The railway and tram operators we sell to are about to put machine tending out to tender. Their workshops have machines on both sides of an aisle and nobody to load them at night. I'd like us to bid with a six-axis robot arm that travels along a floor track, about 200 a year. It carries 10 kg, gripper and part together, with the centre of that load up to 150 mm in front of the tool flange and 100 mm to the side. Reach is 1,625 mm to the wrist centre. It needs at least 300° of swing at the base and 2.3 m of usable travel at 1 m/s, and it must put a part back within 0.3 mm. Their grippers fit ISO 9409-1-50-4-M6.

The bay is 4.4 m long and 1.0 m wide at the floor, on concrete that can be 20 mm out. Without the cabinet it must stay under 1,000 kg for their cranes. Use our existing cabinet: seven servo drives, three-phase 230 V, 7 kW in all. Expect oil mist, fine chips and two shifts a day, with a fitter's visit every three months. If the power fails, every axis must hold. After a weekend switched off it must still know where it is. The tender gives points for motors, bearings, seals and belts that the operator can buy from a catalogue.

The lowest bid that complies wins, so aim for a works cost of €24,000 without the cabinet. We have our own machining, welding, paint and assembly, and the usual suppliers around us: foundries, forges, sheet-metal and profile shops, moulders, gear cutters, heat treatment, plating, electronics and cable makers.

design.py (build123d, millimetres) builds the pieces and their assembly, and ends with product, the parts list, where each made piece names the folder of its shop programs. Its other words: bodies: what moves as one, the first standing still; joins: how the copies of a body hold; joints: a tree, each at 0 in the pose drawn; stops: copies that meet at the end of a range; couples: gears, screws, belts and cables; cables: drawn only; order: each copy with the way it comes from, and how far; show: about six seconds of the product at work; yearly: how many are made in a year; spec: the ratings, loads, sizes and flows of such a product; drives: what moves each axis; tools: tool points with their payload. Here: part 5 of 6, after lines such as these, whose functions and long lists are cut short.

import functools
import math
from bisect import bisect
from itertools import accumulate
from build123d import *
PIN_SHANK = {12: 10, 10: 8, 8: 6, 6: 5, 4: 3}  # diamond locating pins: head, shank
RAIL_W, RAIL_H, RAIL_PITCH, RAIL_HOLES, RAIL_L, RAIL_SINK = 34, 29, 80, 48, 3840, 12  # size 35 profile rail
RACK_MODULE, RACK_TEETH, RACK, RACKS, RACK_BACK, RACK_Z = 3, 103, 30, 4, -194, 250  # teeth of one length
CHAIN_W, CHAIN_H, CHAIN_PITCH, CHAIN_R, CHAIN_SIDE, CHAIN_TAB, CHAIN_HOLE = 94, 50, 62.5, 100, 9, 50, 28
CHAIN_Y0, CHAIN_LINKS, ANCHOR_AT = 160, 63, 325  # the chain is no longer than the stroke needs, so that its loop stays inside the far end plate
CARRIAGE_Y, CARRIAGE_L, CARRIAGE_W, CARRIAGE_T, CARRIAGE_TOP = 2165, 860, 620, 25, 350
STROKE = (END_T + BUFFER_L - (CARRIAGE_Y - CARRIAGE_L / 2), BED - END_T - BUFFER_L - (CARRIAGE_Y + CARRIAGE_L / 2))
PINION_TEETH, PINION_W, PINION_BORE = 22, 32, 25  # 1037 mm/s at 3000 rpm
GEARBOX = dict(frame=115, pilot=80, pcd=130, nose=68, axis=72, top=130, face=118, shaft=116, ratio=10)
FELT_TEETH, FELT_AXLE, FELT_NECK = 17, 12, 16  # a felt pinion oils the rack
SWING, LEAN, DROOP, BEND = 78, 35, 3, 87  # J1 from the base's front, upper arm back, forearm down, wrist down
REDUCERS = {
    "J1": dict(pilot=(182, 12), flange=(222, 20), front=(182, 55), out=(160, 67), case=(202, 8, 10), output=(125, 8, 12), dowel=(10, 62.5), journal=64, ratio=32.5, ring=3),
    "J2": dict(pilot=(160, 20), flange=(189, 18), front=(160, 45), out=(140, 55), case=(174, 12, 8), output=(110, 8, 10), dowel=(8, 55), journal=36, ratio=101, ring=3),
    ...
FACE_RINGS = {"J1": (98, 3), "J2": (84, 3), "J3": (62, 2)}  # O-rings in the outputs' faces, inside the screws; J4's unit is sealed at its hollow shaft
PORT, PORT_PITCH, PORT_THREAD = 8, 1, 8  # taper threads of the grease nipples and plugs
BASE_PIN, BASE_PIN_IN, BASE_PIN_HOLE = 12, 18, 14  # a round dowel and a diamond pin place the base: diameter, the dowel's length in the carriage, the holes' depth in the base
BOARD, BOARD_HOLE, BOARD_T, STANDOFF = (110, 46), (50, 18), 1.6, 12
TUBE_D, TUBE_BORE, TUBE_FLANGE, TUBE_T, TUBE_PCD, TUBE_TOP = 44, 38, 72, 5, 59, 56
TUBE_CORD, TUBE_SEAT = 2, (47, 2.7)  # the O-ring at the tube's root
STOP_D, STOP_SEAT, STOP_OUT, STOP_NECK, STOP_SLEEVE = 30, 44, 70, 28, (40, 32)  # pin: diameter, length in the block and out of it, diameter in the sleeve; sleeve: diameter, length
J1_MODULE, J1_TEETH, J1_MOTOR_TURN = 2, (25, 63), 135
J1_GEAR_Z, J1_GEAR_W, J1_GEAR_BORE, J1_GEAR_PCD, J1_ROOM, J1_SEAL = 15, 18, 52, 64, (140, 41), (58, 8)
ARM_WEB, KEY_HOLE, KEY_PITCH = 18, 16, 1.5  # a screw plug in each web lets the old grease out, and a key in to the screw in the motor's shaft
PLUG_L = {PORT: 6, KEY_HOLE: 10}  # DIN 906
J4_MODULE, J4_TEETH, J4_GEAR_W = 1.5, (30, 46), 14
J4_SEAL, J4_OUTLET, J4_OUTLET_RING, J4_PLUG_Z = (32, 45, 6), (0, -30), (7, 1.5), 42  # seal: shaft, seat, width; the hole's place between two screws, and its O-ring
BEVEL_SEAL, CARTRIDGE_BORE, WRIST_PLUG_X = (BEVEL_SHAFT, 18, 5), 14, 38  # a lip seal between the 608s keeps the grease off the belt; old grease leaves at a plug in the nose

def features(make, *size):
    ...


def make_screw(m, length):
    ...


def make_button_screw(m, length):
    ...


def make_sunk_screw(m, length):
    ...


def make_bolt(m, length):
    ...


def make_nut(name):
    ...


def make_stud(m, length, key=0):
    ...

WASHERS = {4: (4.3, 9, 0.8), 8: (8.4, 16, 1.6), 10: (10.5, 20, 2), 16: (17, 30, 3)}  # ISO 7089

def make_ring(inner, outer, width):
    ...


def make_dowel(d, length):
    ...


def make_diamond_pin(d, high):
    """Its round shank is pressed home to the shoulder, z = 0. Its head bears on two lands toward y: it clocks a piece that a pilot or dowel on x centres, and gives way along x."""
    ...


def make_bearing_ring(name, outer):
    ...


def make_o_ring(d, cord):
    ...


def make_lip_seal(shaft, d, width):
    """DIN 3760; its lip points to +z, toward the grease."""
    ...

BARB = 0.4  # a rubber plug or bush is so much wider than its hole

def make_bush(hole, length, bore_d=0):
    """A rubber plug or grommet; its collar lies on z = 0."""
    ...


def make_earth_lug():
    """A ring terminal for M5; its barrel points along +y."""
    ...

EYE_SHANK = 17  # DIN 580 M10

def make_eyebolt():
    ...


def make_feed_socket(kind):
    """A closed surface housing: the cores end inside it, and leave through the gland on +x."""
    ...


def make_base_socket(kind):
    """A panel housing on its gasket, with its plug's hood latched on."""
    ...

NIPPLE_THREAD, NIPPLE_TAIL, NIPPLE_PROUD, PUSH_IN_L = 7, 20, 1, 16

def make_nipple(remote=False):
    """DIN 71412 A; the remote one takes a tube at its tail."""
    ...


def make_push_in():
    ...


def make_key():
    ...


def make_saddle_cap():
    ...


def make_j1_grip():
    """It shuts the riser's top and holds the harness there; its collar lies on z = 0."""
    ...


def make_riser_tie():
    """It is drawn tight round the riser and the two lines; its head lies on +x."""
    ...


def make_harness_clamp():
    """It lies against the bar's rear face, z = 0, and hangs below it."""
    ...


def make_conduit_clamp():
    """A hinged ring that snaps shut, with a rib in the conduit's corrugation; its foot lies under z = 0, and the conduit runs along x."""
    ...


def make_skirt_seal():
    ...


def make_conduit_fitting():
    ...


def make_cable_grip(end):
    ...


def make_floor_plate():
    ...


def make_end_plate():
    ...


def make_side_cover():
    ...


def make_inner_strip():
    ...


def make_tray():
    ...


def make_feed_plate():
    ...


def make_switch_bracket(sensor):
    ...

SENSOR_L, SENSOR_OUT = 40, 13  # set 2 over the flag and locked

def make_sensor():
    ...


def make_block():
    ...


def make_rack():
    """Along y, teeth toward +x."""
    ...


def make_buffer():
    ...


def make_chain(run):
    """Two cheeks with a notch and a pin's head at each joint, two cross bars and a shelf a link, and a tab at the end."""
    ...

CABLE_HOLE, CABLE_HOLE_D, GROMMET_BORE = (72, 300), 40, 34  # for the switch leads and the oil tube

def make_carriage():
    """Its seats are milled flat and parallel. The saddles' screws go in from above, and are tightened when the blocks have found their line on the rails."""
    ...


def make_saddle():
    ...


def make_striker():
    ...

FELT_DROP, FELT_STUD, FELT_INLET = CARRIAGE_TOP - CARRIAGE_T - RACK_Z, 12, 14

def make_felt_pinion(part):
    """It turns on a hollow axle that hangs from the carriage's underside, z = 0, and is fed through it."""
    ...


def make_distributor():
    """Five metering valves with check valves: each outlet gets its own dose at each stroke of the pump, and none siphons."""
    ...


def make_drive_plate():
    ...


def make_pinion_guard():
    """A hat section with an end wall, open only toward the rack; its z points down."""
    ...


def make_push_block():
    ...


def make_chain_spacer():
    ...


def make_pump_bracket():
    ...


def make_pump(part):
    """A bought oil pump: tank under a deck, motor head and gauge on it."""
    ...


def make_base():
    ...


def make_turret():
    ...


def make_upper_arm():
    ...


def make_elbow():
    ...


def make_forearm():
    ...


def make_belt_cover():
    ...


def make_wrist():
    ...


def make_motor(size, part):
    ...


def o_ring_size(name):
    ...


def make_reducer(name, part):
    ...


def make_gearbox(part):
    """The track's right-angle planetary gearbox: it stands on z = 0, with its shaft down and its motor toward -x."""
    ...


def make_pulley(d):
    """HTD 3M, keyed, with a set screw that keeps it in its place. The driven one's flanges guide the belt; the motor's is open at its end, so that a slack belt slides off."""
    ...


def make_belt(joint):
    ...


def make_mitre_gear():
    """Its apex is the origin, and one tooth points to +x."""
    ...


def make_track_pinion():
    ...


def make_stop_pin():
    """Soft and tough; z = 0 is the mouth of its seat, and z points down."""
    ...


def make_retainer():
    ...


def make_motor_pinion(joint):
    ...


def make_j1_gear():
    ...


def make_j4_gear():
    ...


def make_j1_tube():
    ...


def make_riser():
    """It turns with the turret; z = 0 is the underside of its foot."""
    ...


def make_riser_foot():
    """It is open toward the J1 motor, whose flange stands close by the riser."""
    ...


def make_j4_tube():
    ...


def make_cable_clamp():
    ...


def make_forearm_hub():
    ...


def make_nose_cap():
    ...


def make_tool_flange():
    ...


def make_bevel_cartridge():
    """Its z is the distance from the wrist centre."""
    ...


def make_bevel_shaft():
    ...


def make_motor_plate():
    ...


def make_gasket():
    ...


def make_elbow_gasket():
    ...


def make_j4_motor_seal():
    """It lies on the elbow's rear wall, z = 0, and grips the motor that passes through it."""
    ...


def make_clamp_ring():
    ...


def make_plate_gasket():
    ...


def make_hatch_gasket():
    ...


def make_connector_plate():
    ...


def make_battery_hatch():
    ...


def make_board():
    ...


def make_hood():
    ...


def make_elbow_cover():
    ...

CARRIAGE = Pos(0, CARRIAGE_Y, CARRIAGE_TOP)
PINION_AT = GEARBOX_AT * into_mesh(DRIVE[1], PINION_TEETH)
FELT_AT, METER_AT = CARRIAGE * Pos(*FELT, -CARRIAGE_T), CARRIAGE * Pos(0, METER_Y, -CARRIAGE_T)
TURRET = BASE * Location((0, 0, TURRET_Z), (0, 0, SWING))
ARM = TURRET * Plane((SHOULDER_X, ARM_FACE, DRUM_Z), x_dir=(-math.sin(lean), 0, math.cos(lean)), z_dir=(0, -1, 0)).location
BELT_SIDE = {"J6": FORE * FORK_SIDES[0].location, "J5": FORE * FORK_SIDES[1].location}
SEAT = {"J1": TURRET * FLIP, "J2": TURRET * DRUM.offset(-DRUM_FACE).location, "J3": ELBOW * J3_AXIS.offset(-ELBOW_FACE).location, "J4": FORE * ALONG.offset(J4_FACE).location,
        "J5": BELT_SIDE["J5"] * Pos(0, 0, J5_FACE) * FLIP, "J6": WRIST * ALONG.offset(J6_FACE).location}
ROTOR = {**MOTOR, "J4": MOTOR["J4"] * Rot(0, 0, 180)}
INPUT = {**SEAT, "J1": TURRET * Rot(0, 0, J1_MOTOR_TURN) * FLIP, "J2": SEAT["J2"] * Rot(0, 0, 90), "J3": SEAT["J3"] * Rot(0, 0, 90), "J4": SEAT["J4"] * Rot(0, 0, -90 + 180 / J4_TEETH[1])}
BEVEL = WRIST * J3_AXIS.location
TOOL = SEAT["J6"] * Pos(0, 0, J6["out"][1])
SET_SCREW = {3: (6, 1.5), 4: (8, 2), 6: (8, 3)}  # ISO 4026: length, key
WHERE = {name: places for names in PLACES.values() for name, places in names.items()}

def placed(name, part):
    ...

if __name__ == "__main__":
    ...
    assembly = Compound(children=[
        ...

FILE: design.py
        *placed("Rail screw", make_screw(8, 30)),  # Rail screw
        *placed("Rack", make_rack()),  # Rack
        *placed("Rack screw", make_screw(8, 35)),  # Rack screw
        *placed("Inner strip", make_inner_strip()),  # Inner strip
        *placed("Strip screw", make_button_screw(5, 8)),  # Strip screw
        *placed("Tray", make_tray()),  # Tray
        *placed("Tray screw", make_button_screw(5, 8)),  # Tray screw
        *placed("Switch flag", make_switch_bracket(False)),  # Switch flag
        *placed("Flag screw", make_button_screw(5, 8)),  # Flag screw
        *placed("Feed plate", make_feed_plate()),  # Feed plate
        *placed("Feed screw", make_screw(5, 10)),  # Feed screw
        *placed("Power feed socket", make_feed_socket("Power")),  # Power feed socket
        *placed("Track feed socket", make_feed_socket("Track")),  # Track feed socket
        *placed("Signal feed socket", make_feed_socket("Signal")),  # Signal feed socket
        *placed("Bed earth lug", make_earth_lug()),  # Bed earth lug
        *placed("Bed earth screw", make_screw(5, 8)),  # Bed earth screw
        *placed("Chain lying run", make_chain("lying")),  # Chain lying run
        *placed("Chain loop", make_chain("loop")),  # Chain loop
        *placed("Chain screw", make_screw(5, 10)),  # Chain screw
        *placed("End plate", make_end_plate()),  # End plate
        *placed("End bolt", make_bolt(16, 35)),  # End bolt
        *placed("Buffer", make_buffer()),  # Buffer
        *placed("Buffer screw", make_screw(8, 20)),  # Buffer screw
        *placed("Side cover", make_side_cover()),  # Side cover
        *placed("Cover screw", make_button_screw(5, 8)),  # Cover screw
        *placed("Carriage plate", make_carriage()),  # Carriage plate
        *placed("Saddle", make_saddle()),  # Saddle
        *placed("Saddle screw", make_screw(10, 25)),  # Saddle screw
        *placed("Saddle cap", make_saddle_cap()),  # Saddle cap
        *placed("Striker", make_striker()),  # Striker
        *placed("Striker screw", make_sunk_screw(6, 25)),  # Striker screw
        *placed("Guide block", make_block()),  # Guide block
        *placed("Block screw", make_screw(8, 30)),  # Block screw
        *placed("Switch bracket", make_switch_bracket(True)),  # Switch bracket
        *placed("Switch screw", make_screw(5, 12)),  # Switch screw
        *placed("Limit switch", make_sensor()),  # Limit switch
        *placed("Switch nut", make_nut("ISO4035 M12x1")),  # Switch nut
        *placed("Grommet", make_bush(CABLE_HOLE_D, CARRIAGE_T, GROMMET_BORE)),  # Grommet
        *placed("Carriage earth lug", make_earth_lug()),  # Carriage earth lug
        *placed("Carriage earth screw", make_screw(5, 10)),  # Carriage earth screw
        *placed("Pinion guard", make_pinion_guard()),  # Pinion guard
        *placed("Guard screw", make_button_screw(5, 10)),  # Guard screw
        *placed("Felt pinion axle", make_felt_pinion("axle")),  # Felt pinion axle
        *placed("Felt pinion", make_felt_pinion("wheel")),  # Felt pinion
        *placed("Oil distributor", make_distributor()),  # Oil distributor
        *placed("Distributor screw", make_screw(5, 30)),  # Distributor screw
        *placed("Drive plate", make_drive_plate()),  # Drive plate
        *placed("Drive washer", make_ring(*WASHERS[10])),  # Drive washer
        *placed("Drive screw", make_screw(10, 35)),  # Drive screw
        *placed("Push block", make_push_block()),  # Push block
        *placed("Push block screw", make_screw(6, 30)),  # Push block screw
        *placed("Push screw", make_screw(8, 35)),  # Push screw
        *placed("Push nut", make_nut("ISO4035 M8")),  # Push nut
        *placed("Gearbox case", make_gearbox("case")),  # Gearbox case
        *placed("Gearbox output", make_gearbox("output")),  # Gearbox output
        *placed("Gearbox input", make_gearbox("input")),  # Gearbox input
        *placed("Gearbox screw", make_screw(8, 22)),  # Gearbox screw
        *placed("Track pinion", make_track_pinion()),  # Track pinion
        *placed("Retainer", make_retainer()),  # Retainer
        *placed("Retainer screw", make_screw(8, 20)),  # Retainer screw
        *placed("Chain spacer", make_chain_spacer()),  # Chain spacer
        *placed("Anchor screw", make_screw(5, 45)),  # Anchor screw
        *placed("Pump bracket", make_pump_bracket()),  # Pump bracket
        *placed("Pump bracket screw", make_screw(6, 14)),  # Pump bracket screw
        *placed("Pump deck", make_pump("deck")),  # Pump deck
        *placed("Pump tank", make_pump("tank")),  # Pump tank
        *placed("Pump head", make_pump("head")),  # Pump head
        *placed("Pump screw", make_screw(6, 14)),  # Pump screw
        *placed("Pump nut", make_nut("ISO4032 M6")),  # Pump nut
        *placed("Base", make_base()),  # Base
        *placed("Base dowel", make_dowel(BASE_PIN, BASE_PIN_IN + BASE_PIN)),  # Base dowel
        *placed("Base diamond pin", make_diamond_pin(BASE_PIN, BASE_PIN_HOLE)),  # Base diamond pin
        *placed("Base washer", make_ring(*WASHERS[16])),  # Base washer
        *placed("Base bolt", make_screw(16, 45)),  # Base bolt
        *placed("Base eyebolt", make_eyebolt()),  # Base eyebolt
        *placed("Turret eyebolt", make_eyebolt()),  # Turret eyebolt
        *placed("Connector plate", make_connector_plate()),  # Connector plate
        *placed("Connector plate screw", make_screw(5, 10)),  # Connector plate screw
        *placed("Plate gasket", make_plate_gasket()),  # Plate gasket
        *placed("Power socket", make_base_socket("Power")),  # Power socket
        *placed("Signal socket", make_base_socket("Signal")),  # Signal socket
        *placed("Socket screw", make_screw(4, 8)),  # Socket screw
        *placed("Skirt seal", make_skirt_seal()),  # Skirt seal
        *placed("Harness clamp", make_harness_clamp()),  # Harness clamp
        *placed("Harness clamp screw", make_screw(5, 35)),  # Harness clamp screw
        *placed("J1 nipple", make_nipple(True)),  # J1 nipple
        *placed("Deck fitting", make_push_in()),  # Deck fitting
        *placed("Battery hatch", make_battery_hatch()),  # Battery hatch
        *placed("Hatch gasket", make_hatch_gasket()),  # Hatch gasket
        *placed("Hatch screw", make_screw(4, 12)),  # Hatch screw
        *placed("Standoff", make_ring(3, 4.2, STANDOFF)),  # Standoff
        *placed("Battery board", make_board()),  # Battery board
        *placed("Board screw", make_screw(3, 6)),  # Board screw
        *placed("J1 cable tube", make_j1_tube()),  # J1 cable tube
        *placed("J1 tube screw", make_screw(5, 14)),  # J1 tube screw
        *placed("J1 tube ring", make_o_ring(TUBE_D, TUBE_CORD)),  # J1 tube ring
        *placed("Turret", make_turret()),  # Turret
        *placed("J1 lip seal", make_lip_seal(TUBE_D, *J1_SEAL)),  # J1 lip seal
        *placed("J1 riser", make_riser()),  # J1 riser
        *placed("J1 riser foot", make_riser_foot()),  # J1 riser foot
        *placed("J1 riser screw", make_screw(5, 14)),  # J1 riser screw
        *placed("J1 cable grip", make_j1_grip()),  # J1 cable grip
        *placed("J1 riser tie", make_riser_tie()),  # J1 riser tie
        *placed("J1 grease plug", make_stud(PORT, PLUG_L[PORT], 4)),  # J1 grease plug
        *placed("J1 stop pin", make_stop_pin()),  # J1 stop pin
        *placed("J1 stop sleeve", make_ring(STOP_NECK - BARB, *STOP_SLEEVE)),  # J1 stop sleeve
        *placed("J1 stop screw", make_screw(8, 25)),  # J1 stop screw
        *placed("J2 nipple", make_nipple()),  # J2 nipple
        *placed("Cable hood", make_hood()),  # Cable hood
        *placed("Hood screw", make_screw(5, 10)),  # Hood screw
        *placed("Turret conduit fitting", make_conduit_fitting()),  # Turret conduit fitting
        *placed("Turret fitting screw", make_screw(4, 12)),  # Turret fitting screw
        *placed("Turret cable grip", make_cable_grip("Turret")),  # Turret cable grip
        *placed("Elbow conduit fitting", make_conduit_fitting()),  # Elbow conduit fitting
        *placed("Elbow fitting screw", make_screw(4, 12)),  # Elbow fitting screw
        *placed("Elbow cable grip", make_cable_grip("Elbow")),  # Elbow cable grip
        *placed("Upper arm", make_upper_arm()),  # Upper arm
        *placed("Conduit clamp", make_conduit_clamp()),  # Conduit clamp
        *placed("Conduit clamp screw", make_sunk_screw(5, 20)),  # Conduit clamp screw
        *placed("Elbow", make_elbow()),  # Elbow
        *placed("Elbow gasket", make_elbow_gasket()),  # Elbow gasket
        *placed("J4 motor seal", make_j4_motor_seal()),  # J4 motor seal
        *placed("Elbow cover", make_elbow_cover()),  # Elbow cover
        *placed("Elbow cover screw", make_screw(4, 12)),  # Elbow cover screw
        *placed("J3 nipple", make_nipple()),  # J3 nipple
        *placed("J4 nipple", make_nipple()),  # J4 nipple
        *placed("J4 grease plug", make_stud(PORT, PLUG_L[PORT], 4)),  # J4 grease plug
        *placed("J4 lip seal", make_lip_seal(*J4_SEAL)),  # J4 lip seal
        *placed("Elbow boss screw", make_screw(6, 10)),  # Elbow boss screw
        *placed("J4 outlet ring", make_o_ring(*J4_OUTLET_RING)),  # J4 outlet ring
        *placed("Forearm hub", make_forearm_hub()),  # Forearm hub
        *placed("J4 cable tube", make_j4_tube()),  # J4 cable tube
        *placed("Cable clamp", make_cable_clamp()),  # Cable clamp
        *placed("Forearm", make_forearm()),  # Forearm
        *placed("Forearm screw", make_screw(8, 30)),  # Forearm screw
        *placed("Forearm washer", make_ring(*WASHERS[8])),  # Forearm washer
        *placed("Forearm dowel", make_diamond_pin(6, 6)),  # Forearm dowel
        *placed("Wrist", make_wrist()),  # Wrist
        *placed("Wrist nipple", make_nipple()),  # Wrist nipple
        *placed("Wrist grease plug", make_stud(PORT, PLUG_L[PORT], 4)),  # Wrist grease plug
        *placed("Nose cap", make_nose_cap()),  # Nose cap
        *placed("Tool flange", make_tool_flange()),  # Tool flange
        *placed("Gasket", make_gasket()),  # Gasket
        *placed("Belt cover", make_belt_cover()),  # Belt cover
        *placed("Belt cover screw", make_screw(4, 20)),  # Belt cover screw
        *placed("Track motor housing", make_motor("1500 W", "housing")),  # Track motor housing
        *placed("Track motor stator", make_motor("1500 W", "stator")),  # Track motor stator
        *placed("Track motor brake", make_motor("1500 W", "brake")),  # Track motor brake
        *placed("Track motor encoder", make_motor("1500 W", "encoder")),  # Track motor encoder
        *placed("Track motor rotor", make_motor("1500 W", "rotor")),  # Track motor rotor
        *placed("Track motor screw", make_screw(8, 25)),  # Track motor screw
        *placed("J1 motor housing", make_motor("1500 W", "housing")),  # J1 motor housing
        *placed("J1 motor stator", make_motor("1500 W", "stator")),  # J1 motor stator
        *placed("J1 motor brake", make_motor("1500 W", "brake")),  # J1 motor brake
        *placed("J1 motor encoder", make_motor("1500 W", "encoder")),  # J1 motor encoder
        *placed("J1 motor rotor", make_motor("1500 W", "rotor")),  # J1 motor rotor
        *placed("J1 motor screw", make_screw(8, 25)),  # J1 motor screw
        *placed("J2 motor housing", make_motor("1500 W", "housing")),  # J2 motor housing
        *placed("J2 motor stator", make_motor("1500 W", "stator")),  # J2 motor stator
        *placed("J2 motor brake", make_motor("1500 W", "brake")),  # J2 motor brake
        *placed("J2 motor encoder", make_motor("1500 W", "encoder")),  # J2 motor encoder
        *placed("J2 motor rotor", make_motor("1500 W", "rotor")),  # J2 motor rotor
        *placed("J2 motor screw", make_screw(8, 25)),  # J2 motor screw
        *placed("J3 motor housing", make_motor("750 W", "housing")),  # J3 motor housing
        *placed("J3 motor stator", make_motor("750 W", "stator")),  # J3 motor stator
        *placed("J3 motor brake", make_motor("750 W", "brake")),  # J3 motor brake
        *placed("J3 motor encoder", make_motor("750 W", "encoder")),  # J3 motor encoder
        *placed("J3 motor rotor", make_motor("750 W", "rotor")),  # J3 motor rotor
        *placed("J3 motor screw", make_screw(5, 18)),  # J3 motor screw
        *placed("J4 motor housing", make_motor("400 W", "housing")),  # J4 motor housing
        *placed("J4 motor stator", make_motor("400 W", "stator")),  # J4 motor stator
        *placed("J4 motor brake", make_motor("400 W", "brake")),  # J4 motor brake
        *placed("J4 motor encoder", make_motor("400 W", "encoder")),  # J4 motor encoder
        *placed("J4 motor rotor", make_motor("400 W", "rotor")),  # J4 motor rotor
        *placed("J4 motor screw", make_screw(4, 14)),  # J4 motor screw
        *placed("J5 motor housing", make_motor("200 W", "housing")),  # J5 motor housing
        *placed("J5 motor stator", make_motor("200 W", "stator")),  # J5 motor stator
        *placed("J5 motor brake", make_motor("200 W", "brake")),  # J5 motor brake
        *placed("J5 motor encoder", make_motor("200 W", "encoder")),  # J5 motor encoder
        *placed("J5 motor rotor", make_motor("200 W", "rotor")),  # J5 motor rotor
        *placed("J5 motor screw", make_screw(4, 12)),  # J5 motor screw
        *placed("J6 motor housing", make_motor("200 W", "housing")),  # J6 motor housing
        *placed("J6 motor stator", make_motor("200 W", "stator")),  # J6 motor stator
        *placed("J6 motor brake", make_motor("200 W", "brake")),  # J6 motor brake
        *placed("J6 motor encoder", make_motor("200 W", "encoder")),  # J6 motor encoder
        *placed("J6 motor rotor", make_motor("200 W", "rotor")),  # J6 motor rotor
        *placed("J6 motor screw", make_screw(4, 12)),  # J6 motor screw
        *placed("J1 reducer case", make_reducer("J1", "case")),  # J1 reducer case
        *placed("J1 main bearing", make_reducer("J1", "bearing")),  # J1 main bearing
        *placed("J1 reducer output", make_reducer("J1", "output")),  # J1 reducer output
        *placed("J1 reducer input", make_reducer("J1", "input")),  # J1 reducer input
        *placed("J1 case screw", make_screw(10, 35)),  # J1 case screw
        *placed("J1 output screw", make_screw(12, 40)),  # J1 output screw
        *placed("J1 dowel", make_diamond_pin(10, 10)),  # J1 dowel
        *placed("J1 O-ring", make_o_ring(*o_ring_size("J1"))),  # J1 O-ring
        *placed("J1 face ring", make_o_ring(*FACE_RINGS["J1"])),  # J1 face ring
        *placed("J2 reducer case", make_reducer("J2", "case")),  # J2 reducer case
        *placed("J2 main bearing", make_reducer("J2", "bearing")),  # J2 main bearing
        *placed("J2 reducer output", make_reducer("J2", "output")),  # J2 reducer output
        *placed("J2 reducer input", make_reducer("J2", "input")),  # J2 reducer input
        *placed("J2 case screw", make_screw(8, 35)),  # J2 case screw
        *placed("J2 output screw", make_screw(10, 35)),  # J2 output screw
        *placed("J2 dowel", make_diamond_pin(8, 8)),  # J2 dowel
        *placed("J2 O-ring", make_o_ring(*o_ring_size("J2"))),  # J2 O-ring
        *placed("J2 face ring", make_o_ring(*FACE_RINGS["J2"])),  # J2 face ring
        *placed("J3 reducer case", make_reducer("J3", "case")),  # J3 reducer case
        *placed("J3 main bearing", make_reducer("J3", "bearing")),  # J3 main bearing
        *placed("J3 reducer output", make_reducer("J3", "output")),  # J3 reducer output
        *placed("J3 reducer input", make_reducer("J3", "input")),  # J3 reducer input
        *placed("J3 case screw", make_screw(6, 30)),  # J3 case screw
        *placed("J3 output screw", make_screw(8, 30)),  # J3 output screw
        *placed("J3 dowel", make_diamond_pin(6, 6)),  # J3 dowel
        *placed("J3 O-ring", make_o_ring(*o_ring_size("J3"))),  # J3 O-ring
        *placed("J3 face ring", make_o_ring(*FACE_RINGS["J3"])),  # J3 face ring
        *placed("J4 reducer case", make_reducer("J4", "case")),  # J4 reducer case
        *placed("J4 main bearing", make_reducer("J4", "bearing")),  # J4 main bearing
        *placed("J4 reducer output", make_reducer("J4", "output")),  # J4 reducer output
        *placed("J4 reducer input", make_reducer("J4", "input")),  # J4 reducer input
        *placed("J4 case screw", make_screw(5, 20)),  # J4 case screw
        *placed("J4 output screw", make_screw(6, 40)),  # J4 output screw
        *placed("J4 dowel", make_diamond_pin(6, 6)),  # J4 dowel
        *placed("J4 O-ring", make_o_ring(*o_ring_size("J4"))),  # J4 O-ring
        *placed("J5 reducer case", make_reducer("J5", "case")),  # J5 reducer case
        *placed("J5 main bearing", make_reducer("J5", "bearing")),  # J5 main bearing
        *placed("J5 reducer output", make_reducer("J5", "output")),  # J5 reducer output
        *placed("J5 reducer input", make_reducer("J5", "input")),  # J5 reducer input
        *placed("J5 case screw", make_screw(3, 14)),  # J5 case screw
        *placed("J5 output screw", make_screw(5, 16)),  # J5 output screw
        *placed("J5 dowel", make_diamond_pin(4, 4)),  # J5 dowel
        *placed("J5 clamp ring", make_clamp_ring()),  # J5 clamp ring
        *placed("J6 reducer case", make_reducer("J6", "case")),  # J6 reducer case
        *placed("J6 main bearing", make_reducer("J6", "bearing")),  # J6 main bearing
        *placed("J6 reducer output", make_reducer("J6", "output")),  # J6 reducer output
        *placed("J6 reducer input", make_reducer("J6", "input")),  # J6 reducer input
        *placed("J6 case screw", make_screw(3, 20)),  # J6 case screw
        *placed("J6 output screw", make_screw(4, 14)),  # J6 output screw
        *placed("J6 dowel", make_diamond_pin(4, 4)),  # J6 dowel
        *placed("J2 output washer", make_ring(*WASHERS[10])),  # J2 output washer
        *placed("J2 web plug", make_stud(KEY_HOLE, PLUG_L[KEY_HOLE], 8)),  # J2 web plug
        *placed("J3 output washer", make_ring(*WASHERS[8])),  # J3 output washer
        *placed("J3 web plug", make_stud(KEY_HOLE, PLUG_L[KEY_HOLE], 8)),  # J3 web plug
        *placed("J2 input screw", make_screw(6, 30)),  # J2 input screw
        *placed("J3 input screw", make_screw(5, 25)),  # J3 input screw
        *placed("J1 pinion", make_motor_pinion("J1")),  # J1 pinion
        *placed("J1 pinion screw", make_stud(6, *SET_SCREW[6])),  # J1 pinion screw
        *placed("J1 gear", make_j1_gear()),  # J1 gear
        *placed("J1 gear screw", make_screw(5, 25)),  # J1 gear screw
        *placed("J4 pinion", make_motor_pinion("J4")),  # J4 pinion
        *placed("J4 pinion screw", make_stud(4, *SET_SCREW[4])),  # J4 pinion screw
        *placed("J4 gear", make_j4_gear()),  # J4 gear
        *placed("J4 gear screw", make_stud(4, *SET_SCREW[4])),  # J4 gear screw
        *placed("J4 bearing inner", make_bearing_ring("6807", False)),  # J4 bearing inner
        *placed("J4 bearing outer", make_bearing_ring("6807", True)),  # J4 bearing outer
        *placed("Wrist bearing inner", make_bearing_ring("6807", False)),  # Wrist bearing inner
        *placed("Wrist bearing outer", make_bearing_ring("6807", True)),  # Wrist bearing outer
        *placed("Bevel bearing inner", make_bearing_ring("608", False)),  # Bevel bearing inner
        *placed("Bevel bearing outer", make_bearing_ring("608", True)),  # Bevel bearing outer
        *placed("J5 motor plate", make_motor_plate()),  # J5 motor plate
        *placed("J5 plate washer", make_ring(*WASHERS[4])),  # J5 plate washer
        *placed("J5 plate screw", make_screw(4, 12)),  # J5 plate screw
        *placed("J5 belt", make_belt("J5")),  # J5 belt
        *placed("J6 motor plate", make_motor_plate()),  # J6 motor plate
        *placed("J6 plate washer", make_ring(*WASHERS[4])),  # J6 plate washer
        *placed("J6 plate screw", make_screw(4, 12)),  # J6 plate screw
        *placed("J6 belt", make_belt("J6")),  # J6 belt
        *placed("J5 motor pulley", make_pulley(11)),  # J5 motor pulley
        *placed("J5 motor pulley screw", make_stud(3, *SET_SCREW[3])),  # J5 motor pulley screw
        *placed("J6 motor pulley", make_pulley(11)),  # J6 motor pulley
        *placed("J6 motor pulley screw", make_stud(3, *SET_SCREW[3])),  # J6 motor pulley screw
        *placed("J5 input pulley", make_pulley(8)),  # J5 input pulley
        *placed("J5 input pulley screw", make_stud(3, *SET_SCREW[3])),  # J5 input pulley screw
        *placed("Bevel pulley", make_pulley(8)),  # Bevel pulley
        *placed("Bevel pulley screw", make_stud(3, *SET_SCREW[3])),  # Bevel pulley screw
        *placed("Bevel cartridge", make_bevel_cartridge()),  # Bevel cartridge
        *placed("Bevel lip seal", make_lip_seal(*BEVEL_SEAL)),  # Bevel lip seal
        *placed("Cartridge screw", make_screw(4, 14)),  # Cartridge screw
        *placed("Bevel shaft", make_bevel_shaft()),  # Bevel shaft
        *placed("Bevel key", make_key()),  # Bevel key
        *placed("Driving mitre gear", make_mitre_gear()),  # Driving mitre gear
        *placed("Driving mitre screw", make_stud(3, *SET_SCREW[3])),  # Driving mitre screw
        *placed("Driven mitre gear", make_mitre_gear()),  # Driven mitre gear
        *placed("Driven mitre screw", make_stud(3, *SET_SCREW[3])),  # Driven mitre screw
    ])


# ================================================================ the product
S235, S355, DC01, AL6061, A356, DUCTILE, GEAR_STEEL = "mild steel S235", "structural steel S355", "steel DC01", "aluminium 6061-T6", "aluminium A356", "ductile iron", "case-hardening steel 16MnCr5"
GREY, ORANGE = "#d2d3d0 paint", "#e2622b paint"


def made(folder, material, finish, **more):
    return {"folder": folder, "material": material, "finish": finish, **more}


def bought(name, finish=None, **more):
    return {"bought": name, **({"finish": finish} if finish else {}), **more}


def male(d, pitch, z0, z1):
    return {"male": True, "d": d, "pitch": pitch, "from": [0, 0, z0], "to": [0, 0, z1]}


def threads_of(make, *size):
    return [{"male": False, "d": cut["m"], "pitch": cut["pitch"], "from": list(cut["face"].from_local_coords((x, y, 0))), "to": list(cut["face"].from_local_coords((x, y, -cut["depth"])))}
            for cut in features(make, *size) if cut["kind"] == "tap" for x, y in cut["spots"]]


NIPPLE = dict(grams=4, threads=[male(PORT, PORT_PITCH, 0, -NIPPLE_THREAD)])
SERVOS = {"1500 W": ("7.2 N m at 2000 rpm, 3000 rpm at most", 7400), "750 W": ("2.4 N m at 3000 rpm, 5000 rpm at most", 3100),
          "400 W": ("1.3 N m at 3000 rpm, 5000 rpm at most", 1700), "200 W": ("0.64 N m at 3000 rpm, 5000 rpm at most", 1300)}
SERVO_PARTS = {"housing": (0.22, "black paint"), "stator": (0.38, "copper"), "brake": (0.17, "black paint"), "encoder": (0.03, "black plastic"), "rotor": (0.2, "steel")}
REDUCER_NAMES = {"J1": ("hollow cycloidal reducer, size 50, 490 N m", 14600), "J2": ("cycloidal reducer, size 80, 784 N m", 9300), "J3": ("cycloidal reducer, size 42, 412 N m", 6300),
                 "J4": ("hollow cycloidal reducer, 115 across, 130 N m, two main bearings for a tilting moment of 550 N m", 2700), "J5": ("strain wave reducer, size 20, 44 N m", 780), "J6": ("strain wave reducer, size 17, 21 N m", 560)}
CHAIN_NAME = f"cable chain 35 x 76, R{CHAIN_R}, {CHAIN_LINKS} links with shelf, dividers and end brackets"
REDUCER_PARTS = {"case": 0.37, "bearing": 0.04, "output": 0.45, "input": 0.12}


def screw_plug(m, pitch):
    return bought(f"DIN 906 taper screw plug M{m} x {pitch}", "blackened steel", grams=round(m * m * PLUG_L[m] / 200), threads=[male(m, pitch, 0, -PLUG_L[m])])


def diamond_pin(d, high):
    return bought(f"diamond locating pin, hardened and ground, head {d} x {high}, press-fit shank {PIN_SHANK[d]} x {d}", "steel", material="bearing steel 100Cr6", grams=round(make_diamond_pin(d, high).volume * 0.00785, 1))


def servo(size, part):
    (rating, grams), (share, finish) = SERVOS[size], SERVO_PARTS[part]
    threads = threads_of(make_motor, size, part) if part == "rotor" else []
    return bought(f"AC servo motor 230 V {size}, {rating}, with 24 V brake, thermal protector and absolute encoder", finish, grams=round(grams * share), **({"threads": threads} if threads else {}))


def reducer_part(joint, part):
    (name, grams), threads = REDUCER_NAMES[joint], threads_of(make_reducer, joint, part) if part in ("output", "input") else []
    share = REDUCER_PARTS[part]
    return bought(f"{name}, {REDUCERS[joint]['ratio']}:1", "steel", grams=round(grams * share), **({"threads": threads} if threads else {}))


PIECES = {
    "Beam": made("beam", S235, GREY),
    "Beam cap": made("beam_cap", S235, GREY),
    "Cross member": made("cross_member", S235, GREY),
    "Flag member": made("flag_member", S235, GREY),
    "End member": made("end_member", S235, GREY),
    "Rail seat": made("rail_seat", S235, GREY),
    "Rack bar": made("rack_bar", S235, GREY),
    "Splice pad": made("splice_pad", S235, "#6b6d6e paint"),
    "Foot shelf": made("foot_shelf", S235, GREY),
    "Gusset": made("gusset", S235, GREY),
    "Floor plate": made("floor_plate", S235, GREY, threads=threads_of(make_floor_plate)),
    "Foot stud": bought("ROD M16x110", "zinc steel"),
    "Lock nut": bought("ISO4032 M16", "blackened steel"),
    "Levelling nut": bought("ISO4032 M16", "blackened steel"),
    "Foot nut": bought("ISO4032 M16", "blackened steel"),
    "Jack bolt": bought("ISO4017 M12x90", "zinc steel"),
    "Rail": bought(f"profile guide rail, size 35, {RAIL_L} long", "steel", material="bearing steel 100Cr6", grams=24200),
    "Rail screw": bought("ISO4762 M8x30", "blackened steel"),
    "Rack": bought("hardened rack, module 3, 30 x 30, four butted lengths", "blackened steel", material="steel C45", grams=23700),
    "Rack screw": bought("ISO4762 M8x35", "blackened steel"),
    "Inner strip": made("inner_strip", DC01, GREY),
    "Strip screw": bought("ISO7380 M5x8", "zinc steel"),
    "Tray": made("tray", DC01, GREY),
    "Tray screw": bought("ISO7380 M5x8", "zinc steel"),
    "Switch flag": made("switch_flag", DC01, "zinc steel"),
    "Flag screw": bought("ISO7380 M5x8", "zinc steel"),
    "Feed plate": made("feed_plate", S235, GREY),
    "Feed screw": bought("ISO4762 M5x10", "blackened steel"),
    "Power feed socket": bought("heavy-duty socket, size 16B, 40 poles of 16 A, 500 V, and earth, in a closed housing with six-hole gland, IP65", "#8d9194 paint", grams=480),
    "Track feed socket": bought("heavy-duty socket, size 10B, 18 poles of 16 A, 500 V, and earth, in a closed housing with two-hole gland, IP65", "#8d9194 paint", grams=360),
    "Signal feed socket": bought("heavy-duty socket, size 6B, 24 poles of 10 A, in a closed housing with five-hole gland, IP65", "#8d9194 paint", grams=310),
    "Bed earth lug": bought("crimp ring terminal M5, 6 mm2", "tin", material="copper", grams=2),
    "Bed earth screw": bought("ISO4762 M5x8", "zinc steel"),
    "Chain lying run": bought(CHAIN_NAME, "black plastic", material="PA6-GF30", grams=4700),
    "Chain loop": bought(CHAIN_NAME, "black plastic", material="PA6-GF30", grams=1500),
    "Chain screw": bought("ISO4762 M5x10", "blackened steel"),
    "End plate": made("end_plate", S235, GREY),
    "End bolt": bought("ISO4017 M16x35", "blackened steel"),
    "Buffer": bought("cellular polyurethane buffer on a base plate, 90 x 36, 70 high, 170 J", "black plastic", grams=290),
    "Buffer screw": bought("ISO4762 M8x20", "blackened steel"),
    "Side cover": made("side_cover", DC01, GREY),
    "Cover screw": bought("ISO7380 M5x8", "blackened steel"),
    "Carriage plate": made("carriage_plate", S235, GREY),
    "Saddle": made("saddle", S235, GREY),
    "Saddle screw": bought("ISO4762 M10x25", "blackened steel"),
    "Saddle cap": bought("flush cap for a counterbore of 18", "#d2d3d0 plastic", material="TPE", grams=1),
    "Striker": made("striker", S235, GREY),
    "Striker screw": bought("ISO10642 M6x25", "blackened steel"),
    "Guide block": bought("flanged ball guide block, size 35, with wipers", "steel", material="bearing steel 100Cr6", grams=1560),
    "Block screw": bought("ISO4762 M8x30", "blackened steel"),
    "Switch bracket": made("switch_bracket", DC01, "zinc steel"),
    "Switch screw": bought("ISO4762 M5x12", "blackened steel"),
    "Limit switch": bought("inductive proximity switch M12 x 1, 24 V, 4 mm", "nickel", grams=25, threads=[male(12, 1, 0, SENSOR_L - 4)]),
    "Switch nut": bought("ISO4035 M12x1", "zinc steel"),
    "Grommet": bought("rubber grommet bush for a hole of 40, 25 long", "black rubber", material="rubber NBR", grams=13),
    "Carriage earth lug": bought("crimp ring terminal M5, 6 mm2", "tin", material="copper", grams=2),
    "Carriage earth screw": bought("ISO4762 M5x10", "zinc steel"),
    "Pinion guard": made("pinion_guard", DC01, GREY),
    "Guard screw": bought("ISO7380 M5x10", "zinc steel"),
    "Felt pinion axle": bought("felt lubricating pinion, module 3, 17 teeth, on its hollow axle", "steel", grams=110, threads=[male(10, 1.5, 0, FELT_STUD)]),
    "Felt pinion": bought("felt lubricating pinion, module 3, 17 teeth, on its hollow axle", "#b8b2a0 plastic", material="felt", grams=25),
    "Oil distributor": bought("piston oil distributor, five metered outlets with check valves", "aluminium", grams=190),
    "Distributor screw": bought("ISO4762 M5x30", "blackened steel"),
    "Drive plate": made("drive_plate", S235, GREY),
    "Drive washer": bought("ISO7089 M10", "zinc steel"),
    "Drive screw": bought("ISO4762 M10x35", "blackened steel"),
    "Push block": made("push_block", S235, "blackened steel"),
    "Push block screw": bought("ISO4762 M6x30", "blackened steel"),
    "Push screw": bought("ISO4762 M8x35", "blackened steel"),
    "Push nut": bought("ISO4035 M8", "zinc steel"),
    "Gearbox case": bought("right-angle planetary gearbox, size 115, 10:1", "aluminium", grams=7200, threads=threads_of(make_gearbox, "case")),
    "Gearbox output": bought("right-angle planetary gearbox, size 115, 10:1", "steel", grams=2300, threads=threads_of(make_gearbox, "output")),
    "Gearbox input": bought("right-angle planetary gearbox, size 115, 10:1", "steel", grams=900),
    "Gearbox screw": bought("ISO4762 M8x22", "blackened steel"),
    "Track pinion": made("track_pinion", GEAR_STEEL, "blackened steel"),
    "Retainer": made("retainer", "steel C45", "blackened steel"),
    "Retainer screw": bought("ISO4762 M8x20", "blackened steel"),
    "Chain spacer": made("chain_spacer", S235, GREY),
    "Anchor screw": bought("ISO4762 M5x45", "blackened steel"),
    "Pump bracket": made("pump_bracket", DC01, GREY),
    "Pump bracket screw": bought("ISO4762 M6x14", "blackened steel"),
    "Pump deck": bought("oil pump 24 V 20 W with 0.6 l tank and level switch", "black plastic", grams=1500),
    "Pump tank": bought("oil pump 24 V 20 W with 0.6 l tank and level switch", "#d9d4d6 plastic", grams=900),
    "Pump head": bought("oil pump 24 V 20 W with 0.6 l tank and level switch", "#a9a9ad plastic", grams=200),
    "Pump screw": bought("ISO4762 M6x14", "blackened steel"),
    "Pump nut": bought("ISO4032 M6", "zinc steel"),
    "Base": made("base", DUCTILE, ORANGE),
    "Base dowel": bought("ISO2338 12x30"),
    "Base diamond pin": diamond_pin(BASE_PIN, BASE_PIN_HOLE),
    "Base washer": bought("ISO7089 M16", "blackened steel"),
    "Base bolt": bought("ISO4762 M16x45", "blackened steel"),
    "Base eyebolt": bought("DIN 580 eyebolt M10", "zinc steel", grams=110, threads=[male(10, 1.5, 0, -EYE_SHANK)]),
    "Turret eyebolt": bought("DIN 580 eyebolt M10", "zinc steel", grams=110, threads=[male(10, 1.5, 0, -EYE_SHANK)]),
    "Connector plate": made("connector_plate", DC01, ORANGE),
    "Connector plate screw": bought("ISO4762 M5x10", "blackened steel"),
    "Plate gasket": made("plate_gasket", "rubber NBR", "black rubber"),
    "Power socket": bought("heavy-duty panel socket with side-entry plug and three two-hole glands, size 16B, 40 poles of 16 A, 500 V, and earth, IP65", "#8d9194 paint", grams=620),
    "Signal socket": bought("heavy-duty panel socket with side-entry plug and two-hole gland, size 6B, 24 poles of 10 A, IP65", "#8d9194 paint", grams=400),
    "Socket screw": bought("ISO4762 M4x8", "zinc steel"),
    "Skirt seal": bought("self-adhesive sponge rubber strip 7 x 5.5", "black rubber", material="foam", grams=12),
    "Harness clamp": bought("split cable clamp with rubber lining, for six cables", "black plastic", material="PA6", grams=60),
    "Harness clamp screw": bought("ISO4762 M5x35", "blackened steel"),
    "J1 nipple": bought("remote grease nipple M8 x 1 for a tube of 6", "zinc steel", **NIPPLE),
    "Deck fitting": bought("push-in fitting M8 x 1 for a grease tube of 6", "nickel", **NIPPLE),
    "Battery hatch": made("battery_hatch", DC01, ORANGE),
    "Hatch gasket": made("hatch_gasket", "rubber NBR", "black rubber"),
    "Hatch screw": bought("ISO4762 M4x12", "zinc steel"),
    "Standoff": bought("STANDOFF M3x12"),
    "Battery board": made("battery_board", "FR4", "green plastic"),
    "Board screw": bought("ISO4762 M3x6", "zinc steel"),
    "J1 cable tube": made("j1_cable_tube", "steel C45", "blackened steel"),
    "J1 tube screw": bought("ISO4762 M5x14", "blackened steel"),
    "J1 tube ring": bought(f"ORING {TUBE_D}x{TUBE_CORD}"),
    "Turret": made("turret", DUCTILE, ORANGE),
    "J1 lip seal": bought("radial shaft seal 44 x 58 x 8", "black rubber", material="rubber NBR", grams=14),
    "J1 riser": made("j1_riser", S235, ORANGE),
    "J1 riser foot": made("j1_riser_foot", S235, ORANGE),
    "J1 riser screw": bought("ISO4762 M5x14", "blackened steel"),
    "J1 cable grip": bought("split rubber cable grip insert with collar, 38 across, 6 holes", "black rubber", material="rubber NBR", grams=22),
    "J1 riser tie": bought("cable tie 4.8 x 200", "black plastic", material="PA6", grams=1.3),
    "J1 grease plug": screw_plug(PORT, PORT_PITCH),
    "J1 stop pin": made("j1_stop_pin", S355, "blackened steel"),
    "J1 stop sleeve": bought("polyurethane sleeve 40 x 28 x 32", "black rubber", material="TPU", grams=25),
    "J1 stop screw": bought("ISO4762 M8x25", "blackened steel"),
    "J2 nipple": bought("DIN 71412 A grease nipple M8 x 1", "zinc steel", **NIPPLE),
    "Cable hood": made("cable_hood", A356, ORANGE),
    "Hood screw": bought("ISO4762 M5x10", "blackened steel"),
    "Turret conduit fitting": bought("flange fitting for corrugated conduit NW36", "black plastic", material="PA6", grams=30),
    "Turret fitting screw": bought("ISO4762 M4x12", "blackened steel"),
    "Turret cable grip": bought("split rubber cable grip insert for conduit NW36, 2 holes", "black rubber", material="rubber NBR", grams=14),
    "Elbow conduit fitting": bought("flange fitting for corrugated conduit NW36", "black plastic", material="PA6", grams=30),
    "Elbow fitting screw": bought("ISO4762 M4x12", "blackened steel"),
    "Elbow cable grip": bought("split rubber cable grip insert for conduit NW36, 4 holes", "black rubber", material="rubber NBR", grams=14),
    "Upper arm": made("upper_arm", A356, ORANGE),
    "Conduit clamp": bought("hinged clamp for corrugated conduit NW36, with locking rib and two M5 brass inserts", "black plastic", material="PA6", grams=35, threads=threads_of(make_conduit_clamp)),
    "Conduit clamp screw": bought("ISO10642 M5x20", "blackened steel"),
    "Elbow": made("elbow", A356, ORANGE),
    "Elbow gasket": made("elbow_gasket", "rubber NBR", "black rubber"),
    "J4 motor seal": made("j4_motor_seal", "rubber NBR", "black rubber"),
    "Elbow cover": made("elbow_cover", A356, ORANGE),
    "Elbow cover screw": bought("ISO4762 M4x12", "blackened steel"),
    "J3 nipple": bought("DIN 71412 A grease nipple M8 x 1", "zinc steel", **NIPPLE),
    "J4 nipple": bought("DIN 71412 A grease nipple M8 x 1", "zinc steel", **NIPPLE),
    "J4 grease plug": screw_plug(PORT, PORT_PITCH),
    "J4 lip seal": bought("radial shaft seal %d x %d x %d" % J4_SEAL, "black rubber", material="rubber NBR", grams=9),
    "Elbow boss screw": bought("ISO4762 M6x10", "zinc steel"),
    "J4 outlet ring": bought("ORING %gx%g" % J4_OUTLET_RING),
    "Forearm hub": made("forearm_hub", AL6061, ORANGE),
    "J4 cable tube": made("j4_cable_tube", AL6061, "aluminium"),
    "Cable clamp": bought("split rubber cable clamp insert, 21 across, for two cables of 7", "black rubber", material="rubber NBR", grams=4),
    "Forearm": made("forearm", A356, ORANGE),
    "Forearm screw": bought("ISO4762 M8x30", "blackened steel"),
    "Forearm washer": bought("ISO7089 M8", "blackened steel"),
    "Forearm dowel": diamond_pin(6, 6),
    "Wrist": made("wrist", A356, ORANGE),
    "Wrist nipple": bought("DIN 71412 A grease nipple M8 x 1", "zinc steel", **NIPPLE),
    "Wrist grease plug": screw_plug(PORT, PORT_PITCH),
    "Nose cap": made("nose_cap", AL6061, ORANGE),
    "Tool flange": made("tool_flange", "steel C45", "blackened steel"),
    "Gasket": made("gasket", "rubber NBR", "black rubber"),
    "Belt cover": made("belt_cover", A356, ORANGE),
    "Belt cover screw": bought("ISO4762 M4x20", "blackened steel"),
    "Track motor housing": servo("1500 W", "housing"),
    "Track motor stator": servo("1500 W", "stator"),
    "Track motor brake": servo("1500 W", "brake"),
    "Track motor encoder": servo("1500 W", "encoder"),
    "Track motor rotor": servo("1500 W", "rotor"),
    "Track motor screw": bought("ISO4762 M8x25", "blackened steel"),
    "J1 motor housing": servo("1500 W", "housing"),
    "J1 motor stator": servo("1500 W", "stator"),
    "J1 motor brake": servo("1500 W", "brake"),
    "J1 motor encoder": servo("1500 W", "encoder"),
    "J1 motor rotor": servo("1500 W", "rotor"),
    "J1 motor screw": bought("ISO4762 M8x25", "blackened steel"),
    "J2 motor housing": servo("1500 W", "housing"),
    "J2 motor stator": servo("1500 W", "stator"),
    "J2 motor brake": servo("1500 W", "brake"),
    "J2 motor encoder": servo("1500 W", "encoder"),
    "J2 motor rotor": servo("1500 W", "rotor"),
    "J2 motor screw": bought("ISO4762 M8x25", "blackened steel"),
    "J3 motor housing": servo("750 W", "housing"),

    "J3 motor stator": servo("750 W", "stator"),
    "J3 motor brake": servo("750 W", "brake"),
    "J3 motor encoder": servo("750 W", "encoder"),
    "J3 motor rotor": servo("750 W", "rotor"),
    "J3 motor screw": bought("ISO4762 M5x18", "blackened steel"),
    "J4 motor housing": servo("400 W", "housing"),
    "J4 motor stator": servo("400 W", "stator"),
    "J4 motor brake": servo("400 W", "brake"),
    "J4 motor encoder": servo("400 W", "encoder"),
    "J4 motor rotor": servo("400 W", "rotor"),
    "J4 motor screw": bought("ISO4762 M4x14", "blackened steel"),
    "J5 motor housing": servo("200 W", "housing"),
    "J5 motor stator": servo("200 W", "stator"),
    "J5 motor brake": servo("200 W", "brake"),
    "J5 motor encoder": servo("200 W", "encoder"),
    "J5 motor rotor": servo("200 W", "rotor"),
    "J5 motor screw": bought("ISO4762 M4x12", "blackened steel"),
    "J6 motor housing": servo("200 W", "housing"),
    "J6 motor stator": servo("200 W", "stator"),
    "J6 motor brake": servo("200 W", "brake"),
    "J6 motor encoder": servo("200 W", "encoder"),
    "J6 motor rotor": servo("200 W", "rotor"),
    "J6 motor screw": bought("ISO4762 M4x12", "blackened steel"),
    "J1 reducer case": reducer_part("J1", "case"),
    "J1 main bearing": reducer_part("J1", "bearing"),
    "J1 reducer output": reducer_part("J1", "output"),
    "J1 reducer input": reducer_part("J1", "input"),
    "J1 case screw": bought("ISO4762 M10x35", "blackened steel"),
    "J1 output screw": bought("ISO4762 M12x40", "blackened steel"),
    "J1 dowel": diamond_pin(10, 10),
    "J1 O-ring": bought("ORING %gx%g" % o_ring_size("J1")),
    "J1 face ring": bought("ORING %gx%g" % FACE_RINGS["J1"]),
    "J2 reducer case": reducer_part("J2", "case"),
    "J2 main bearing": reducer_part("J2", "bearing"),
    "J2 reducer output": reducer_part("J2", "output"),
    "J2 reducer input": reducer_part("J2", "input"),
    "J2 case screw": bought("ISO4762 M8x35", "blackened steel"),
    "J2 output screw": bought("ISO4762 M10x35", "blackened steel"),
    "J2 dowel": diamond_pin(8, 8),
    "J2 O-ring": bought("ORING %gx%g" % o_ring_size("J2")),
    "J2 face ring": bought("ORING %gx%g" % FACE_RINGS["J2"]),
    "J3 reducer case": reducer_part("J3", "case"),
    "J3 main bearing": reducer_part("J3", "bearing"),
    "J3 reducer output": reducer_part("J3", "output"),
    "J3 reducer input": reducer_part("J3", "input"),
    "J3 case screw": bought("ISO4762 M6x30", "blackened steel"),
    "J3 output screw": bought("ISO4762 M8x30", "blackened steel"),
    "J3 dowel": diamond_pin(6, 6),
    "J3 O-ring": bought("ORING %gx%g" % o_ring_size("J3")),
    "J3 face ring": bought("ORING %gx%g" % FACE_RINGS["J3"]),
    "J4 reducer case": reducer_part("J4", "case"),
    "J4 main bearing": reducer_part("J4", "bearing"),
    "J4 reducer output": reducer_part("J4", "output"),
    "J4 reducer input": reducer_part("J4", "input"),
    "J4 case screw": bought("ISO4762 M5x20", "blackened steel"),
    "J4 output screw": bought("ISO4762 M6x40", "blackened steel"),
    "J4 dowel": diamond_pin(6, 6),
    "J4 O-ring": bought("ORING %gx%g" % o_ring_size("J4")),
    "J5 reducer case": reducer_part("J5", "case"),
    "J5 main bearing": reducer_part("J5", "bearing"),
    "J5 reducer output": reducer_part("J5", "output"),
    "J5 reducer input": reducer_part("J5", "input"),
    "J5 case screw": bought("ISO4762 M3x14", "blackened steel"),
    "J5 output screw": bought("ISO4762 M5x16", "blackened steel"),
    "J5 dowel": diamond_pin(4, 4),
    "J5 clamp ring": made("clamp_ring", S235, "blackened steel"),
    "J6 reducer case": reducer_part("J6", "case"),
    "J6 main bearing": reducer_part("J6", "bearing"),
    "J6 reducer output": reducer_part("J6", "output"),
    "J6 reducer input": reducer_part("J6", "input"),
    "J6 case screw": bought("ISO4762 M3x20", "blackened steel"),
    "J6 output screw": bought("ISO4762 M4x14", "blackened steel"),
    "J6 dowel": diamond_pin(4, 4),
    "J2 output washer": bought("ISO7089 M10", "blackened steel"),
    "J2 web plug": screw_plug(KEY_HOLE, KEY_PITCH),
    "J3 output washer": bought("ISO7089 M8", "blackened steel"),
    "J3 web plug": screw_plug(KEY_HOLE, KEY_PITCH),
    "J2 input screw": bought("ISO4762 M6x30", "blackened steel"),
    "J3 input screw": bought("ISO4762 M5x25", "blackened steel"),
    "J1 pinion": made("j1_pinion", GEAR_STEEL, "blackened steel"),
    "J1 pinion screw": bought("ISO4026 M6x8", "blackened steel"),
    "J1 gear": made("j1_gear", GEAR_STEEL, "blackened steel"),
    "J1 gear screw": bought("ISO4762 M5x25", "blackened steel"),
    "J4 pinion": made("j4_pinion", GEAR_STEEL, "blackened steel"),
    "J4 pinion screw": bought("ISO4026 M4x8", "blackened steel"),
    "J4 gear": made("j4_gear", GEAR_STEEL, "blackened steel"),
    "J4 gear screw": bought("ISO4026 M4x8", "blackened steel"),
    "J4 bearing inner": bought("sealed ball bearing 6807-2RS", "steel", grams=12, material="bearing steel 100Cr6"),
    "J4 bearing outer": bought("sealed ball bearing 6807-2RS", "steel", grams=17, material="bearing steel 100Cr6"),
    "Wrist bearing inner": bought("sealed ball bearing 6807-2RS", "steel", grams=12, material="bearing steel 100Cr6"),
    "Wrist bearing outer": bought("sealed ball bearing 6807-2RS", "steel", grams=17, material="bearing steel 100Cr6"),
    "Bevel bearing inner": bought("sealed ball bearing 608-2RS", "steel", grams=4, material="bearing steel 100Cr6"),
    "Bevel bearing outer": bought("sealed ball bearing 608-2RS", "steel", grams=8, material="bearing steel 100Cr6"),
    "J5 motor plate": made("motor_plate", DC01, "zinc steel"),
    "J5 plate washer": bought("ISO7089 M4", "zinc steel"),
    "J5 plate screw": bought("ISO4762 M4x12", "blackened steel"),
    "J5 belt": bought("toothed belt HTD 315-3M-9", "black rubber", material="rubber CR", grams=8),
    "J6 motor plate": made("motor_plate", DC01, "zinc steel"),
    "J6 plate washer": bought("ISO7089 M4", "zinc steel"),
    "J6 plate screw": bought("ISO4762 M4x12", "blackened steel"),
    "J6 belt": bought("toothed belt HTD 459-3M-9", "black rubber", material="rubber CR", grams=11),
    "J5 motor pulley": bought("toothed pulley HTD 30-3M, bore 11 with keyway, one flange", "aluminium", material=AL6061, grams=24, threads=threads_of(make_pulley, 11)),
    "J5 motor pulley screw": bought("ISO4026 M3x6", "blackened steel"),
    "J6 motor pulley": bought("toothed pulley HTD 30-3M, bore 11 with keyway, one flange", "aluminium", material=AL6061, grams=24, threads=threads_of(make_pulley, 11)),
    "J6 motor pulley screw": bought("ISO4026 M3x6", "blackened steel"),
    "J5 input pulley": bought("toothed pulley HTD 30-3M, bore 8 with keyway, two flanges", "aluminium", material=AL6061, grams=24, threads=threads_of(make_pulley, 8)),
    "J5 input pulley screw": bought("ISO4026 M3x6", "blackened steel"),
    "Bevel pulley": bought("toothed pulley HTD 30-3M, bore 8 with keyway, two flanges", "aluminium", material=AL6061, grams=24, threads=threads_of(make_pulley, 8)),
    "Bevel pulley screw": bought("ISO4026 M3x6", "blackened steel"),
    "Bevel cartridge": made("bevel_cartridge", AL6061, "aluminium"),
    "Bevel lip seal": bought("radial shaft seal %d x %d x %d" % BEVEL_SEAL, "black rubber", material="rubber NBR", grams=2),
    "Cartridge screw": bought("ISO4762 M4x14", "blackened steel"),
    "Bevel shaft": made("bevel_shaft", "steel C45", "steel"),
    "Bevel key": bought("DIN 6885 A parallel key 2 x 2 x 10", "steel", material="steel C45", grams=0.3),
    "Driving mitre gear": bought("hardened mitre gear, module 1, 25 teeth, bore 8 with keyway, driving", "blackened steel", material=GEAR_STEEL, grams=27, threads=threads_of(make_mitre_gear)),
    "Driving mitre screw": bought("ISO4026 M3x6", "blackened steel"),
    "Driven mitre gear": bought("hardened mitre gear, module 1, 25 teeth, bore 8 with keyway, driven", "blackened steel", material=GEAR_STEEL, grams=27, threads=threads_of(make_mitre_gear)),
    "Driven mitre screw": bought("ISO4026 M3x6", "blackened steel"),
}


def copies(*names):
    return [f"{name}-{k + 1}" for name in names for k in range(len(WHERE[name]))]


def point(frame, *at):
    return [round(v, 3) for v in (frame * Pos(*at)).position]


def way(frame, *along):
    return [round(v, 6) for v in (frame * Pos(*along)).position - frame.position]


def hinge(name, parent, child, frame, span=None):
    return {"name": name, "type": "hinge", "on": parent, "moves": child, "at": point(frame, 0, 0, 0), "axis": way(frame, 0, 0, 1), **({"range": list(span)} if span else {})}


JOINTS = [
    {"name": "track", "type": "slide", "on": "bed", "moves": "carriage", "at": point(CARRIAGE, 0, 0, 0), "axis": [0, 1, 0], "range": list(STROKE)},
    hinge("J1", "carriage", "turret", TURRET, (-165 - SWING, 165 - SWING)),
    hinge("J2", "turret", "upper arm", ARM, (-95 - LEAN, 70 - LEAN)),
    hinge("J3", "upper arm", "elbow", SEAT["J3"], (LEAN + DROOP - 80, LEAN + DROOP + 75)),  # the fold ends about 5 degrees before the forearm would meet the riser
    hinge("J4", "elbow", "forearm", SEAT["J4"], (-180, 180)),
    hinge("J5", "forearm", "wrist", BEVEL, (BEND - 115, BEND + 115)),
    hinge("J6", "wrist", "flange", TOOL, (-360, 360)),
    *[hinge(name, parent, name, frame) for name, parent, frame in (
        ("track pinion", "carriage", PINION_AT), ("felt pinion", "carriage", FELT_AT), ("track rotor", "carriage", ROTOR["Track"]),
        ("J1 input", "turret", INPUT["J1"]), ("J1 rotor", "turret", ROTOR["J1"]), ("J2 rotor", "turret", ROTOR["J2"]),
        ("J3 rotor", "elbow", ROTOR["J3"]), ("J4 input", "elbow", INPUT["J4"]), ("J4 rotor", "elbow", ROTOR["J4"]),
        ("J5 input", "forearm", BELT_SIDE["J5"]), ("J5 rotor", "forearm", ROTOR["J5"]), ("J6 rotor", "forearm", ROTOR["J6"]),
        ("J6 bevel", "wrist", BEVEL), ("J6 input", "wrist", INPUT["J6"]))],
]


def geared(follows, drive, ratio, first, second, **more):
    return {"follows": follows, "drive": drive, "ratio": ratio, "between": [first, second], **more}


def reduced(follows, joint, sense):
    return geared(follows, joint, sense * REDUCERS[joint]["ratio"], f"{joint} reducer input-1", f"{joint} reducer output-1", unit=True)


PINION_RUN = math.pi * RACK_MODULE * PINION_TEETH / 360  # mm a degree
COUPLES = [
    geared("track pinion", "track", 1 / PINION_RUN, "Track pinion-1", "Rack-1"),
    geared("felt pinion", "track", PINION_TEETH / FELT_TEETH / PINION_RUN, "Felt pinion-1", "Rack-1"),
    geared("track rotor", "track pinion", GEARBOX["ratio"], "Gearbox input-1", "Gearbox output-1", unit=True),
    reduced("J1 input", "J1", 1),
    geared("J1 rotor", "J1 input", -J1_TEETH[1] / J1_TEETH[0], "J1 pinion-1", "J1 gear-1"),
    reduced("J2 rotor", "J2", 1),
    reduced("J3 rotor", "J3", -1),
    reduced("J4 input", "J4", -1),
    geared("J4 rotor", "J4 input", -J4_TEETH[1] / J4_TEETH[0], "J4 pinion-1", "J4 gear-1"),
    reduced("J5 input", "J5", 1),
    {"follows": "J5 rotor", "drive": "J5 input", "between": ["J5 motor pulley-1", "J5 input pulley-1"], "belt": "J5 belt-1"},
    reduced("J6 input", "J6", -1),
    geared("J6 bevel", "J6 input", -1, "Driving mitre gear-1", "Driven mitre gear-1"),
    # this belt also moves by the J5 angle, which the controller takes off; a couple has one driver only
    {"follows": "J6 rotor", "drive": "J6 bevel", "between": ["J6 motor pulley-1", "Bevel pulley-1"], "belt": "J6 belt-1"},
]
RATINGS = {"Track": (1900, 4500, 1000), "J1": (470, 1200, 190), "J2": (610, 1560, 170), "J3": (240, 700, 220), "J4": (65, 130, 250), "J5": (36, 80, 270), "J6": (21, 45, 335)}  # rated, peak, speed
DRIVES = [{"joint": joint.replace("Track", "track"), "by": [f"{joint} motor stator-1", f"{joint} motor rotor-1"], "rated": rated, "peak": peak, "speed": speed, "brake": True, **({"with": "J5"} if joint == "J6" else {})}
          for joint, (rated, peak, speed) in RATINGS.items()]


def nearest(name, others, how, count=1):
    """Joins each copy of a piece to the nearest copies of another."""
    far = lambda at, k: (at.position - WHERE[others][k].position).length
    return [[copy, f"{others}-{k + 1}", how] for copy, at in zip(copies(name), WHERE[name]) for k in sorted(range(len(WHERE[others])), key=lambda k: far(at, k))[:count]]


CROSS_MEMBERS = ("Cross member", "Flag member", "End member")
JOINS = [
    *[join for name in ("Beam cap", "Rail seat", "Rack bar", "Splice pad", "Feed plate", "Foot shelf", "Gusset") for join in nearest(name, "Beam", "weld")],
    *[join for name in CROSS_MEMBERS for join in nearest(name, "Beam", "weld", 2)],
    *nearest("Gusset", "Foot shelf", "weld"),
    *nearest("J1 riser foot", "J1 riser", "weld"),  # a TIG fillet of 2 on the foot's upper side, in a jig
    *nearest("J4 cable tube", "Forearm hub", "glue"),  # retaining compound
    *nearest("Skirt seal", "Base", "glue"),
    *nearest("J4 motor seal", "Elbow", "glue"),  # flange sealant
    *nearest("J1 riser tie", "J1 riser", "tie"),
    *[join for joint, link in zip(REDUCERS, ("Base", "Upper arm", "Upper arm", "Forearm hub", "Wrist", "Tool flange")) for join in nearest(f"{joint} dowel", link, "press")],
    *[join for pair in (("Base dowel", "Carriage plate"), ("Base diamond pin", "Carriage plate"), ("Standoff", "Battery hatch"), ("J1 lip seal", "Turret"), ("Cable clamp", "J4 cable tube"),
                        ("Turret cable grip", "Turret conduit fitting"), ("Elbow cable grip", "Elbow conduit fitting"), ("Grommet", "Carriage plate"), ("Saddle cap", "Carriage plate"), ("J1 cable grip", "J1 riser"),
                        ("Forearm dowel", "Forearm hub"), ("J4 bearing inner", "J4 reducer input"), ("J1 stop sleeve", "J1 stop pin"), ("J4 lip seal", "Elbow"), ("Bevel lip seal", "Bevel cartridge"),
                        ("Wrist bearing inner", "Bevel cartridge"), ("Bevel bearing outer", "Bevel cartridge"), ("Bevel bearing inner", "Bevel shaft")) for join in nearest(*pair, "press")],
]


# ---------------------------------------------------------------- order of assembly
# Every screw and set screw on the carriage and the arm goes in with thread locker. The motors' faces and the J5 and J6 seats take flange sealant.
# J1 to J4 and the mitre gears' room are filled at their nipples until grease comes out at their plugs. Threads are masked from paint, so the earth screws meet bare metal.
# The rails and the racks are pressed against their seats' reference edges as they are tightened.
# Each diamond pin is pressed into its bare link on the bench, its lands across the radius; its head slips into the reducer's output, so no press bears on a reducer.
# Each 6807 is pressed onto its shaft on the bench, by its inner ring, and then slides into its seat.
# The inner 608 goes onto the bevel shaft first; the outer one is pressed by both rings, with the shaft's end on the anvil.
# The harness is laid untwisted, clamped and gripped with J1 on its zero gauge, in the middle of its range.
UP, DOWN, OUTWARD, BACK = (0, 0, 1), (0, 0, -1), (1, 0, 0), (-1, 0, 0)


def first(*names):
    return [{"put": copies(*names)}]


def fit(name, travel, along=UP):
    """Each copy comes in along its own axis; copies that lie alike share a step."""
    ways = {}
    for copy, at in zip(copies(name), WHERE[name]):
        ways.setdefault(tuple(way(at, *along)), []).append(copy)
    return [{"put": alike, "from": list(towards), "travel": travel} for towards, alike in ways.items()]
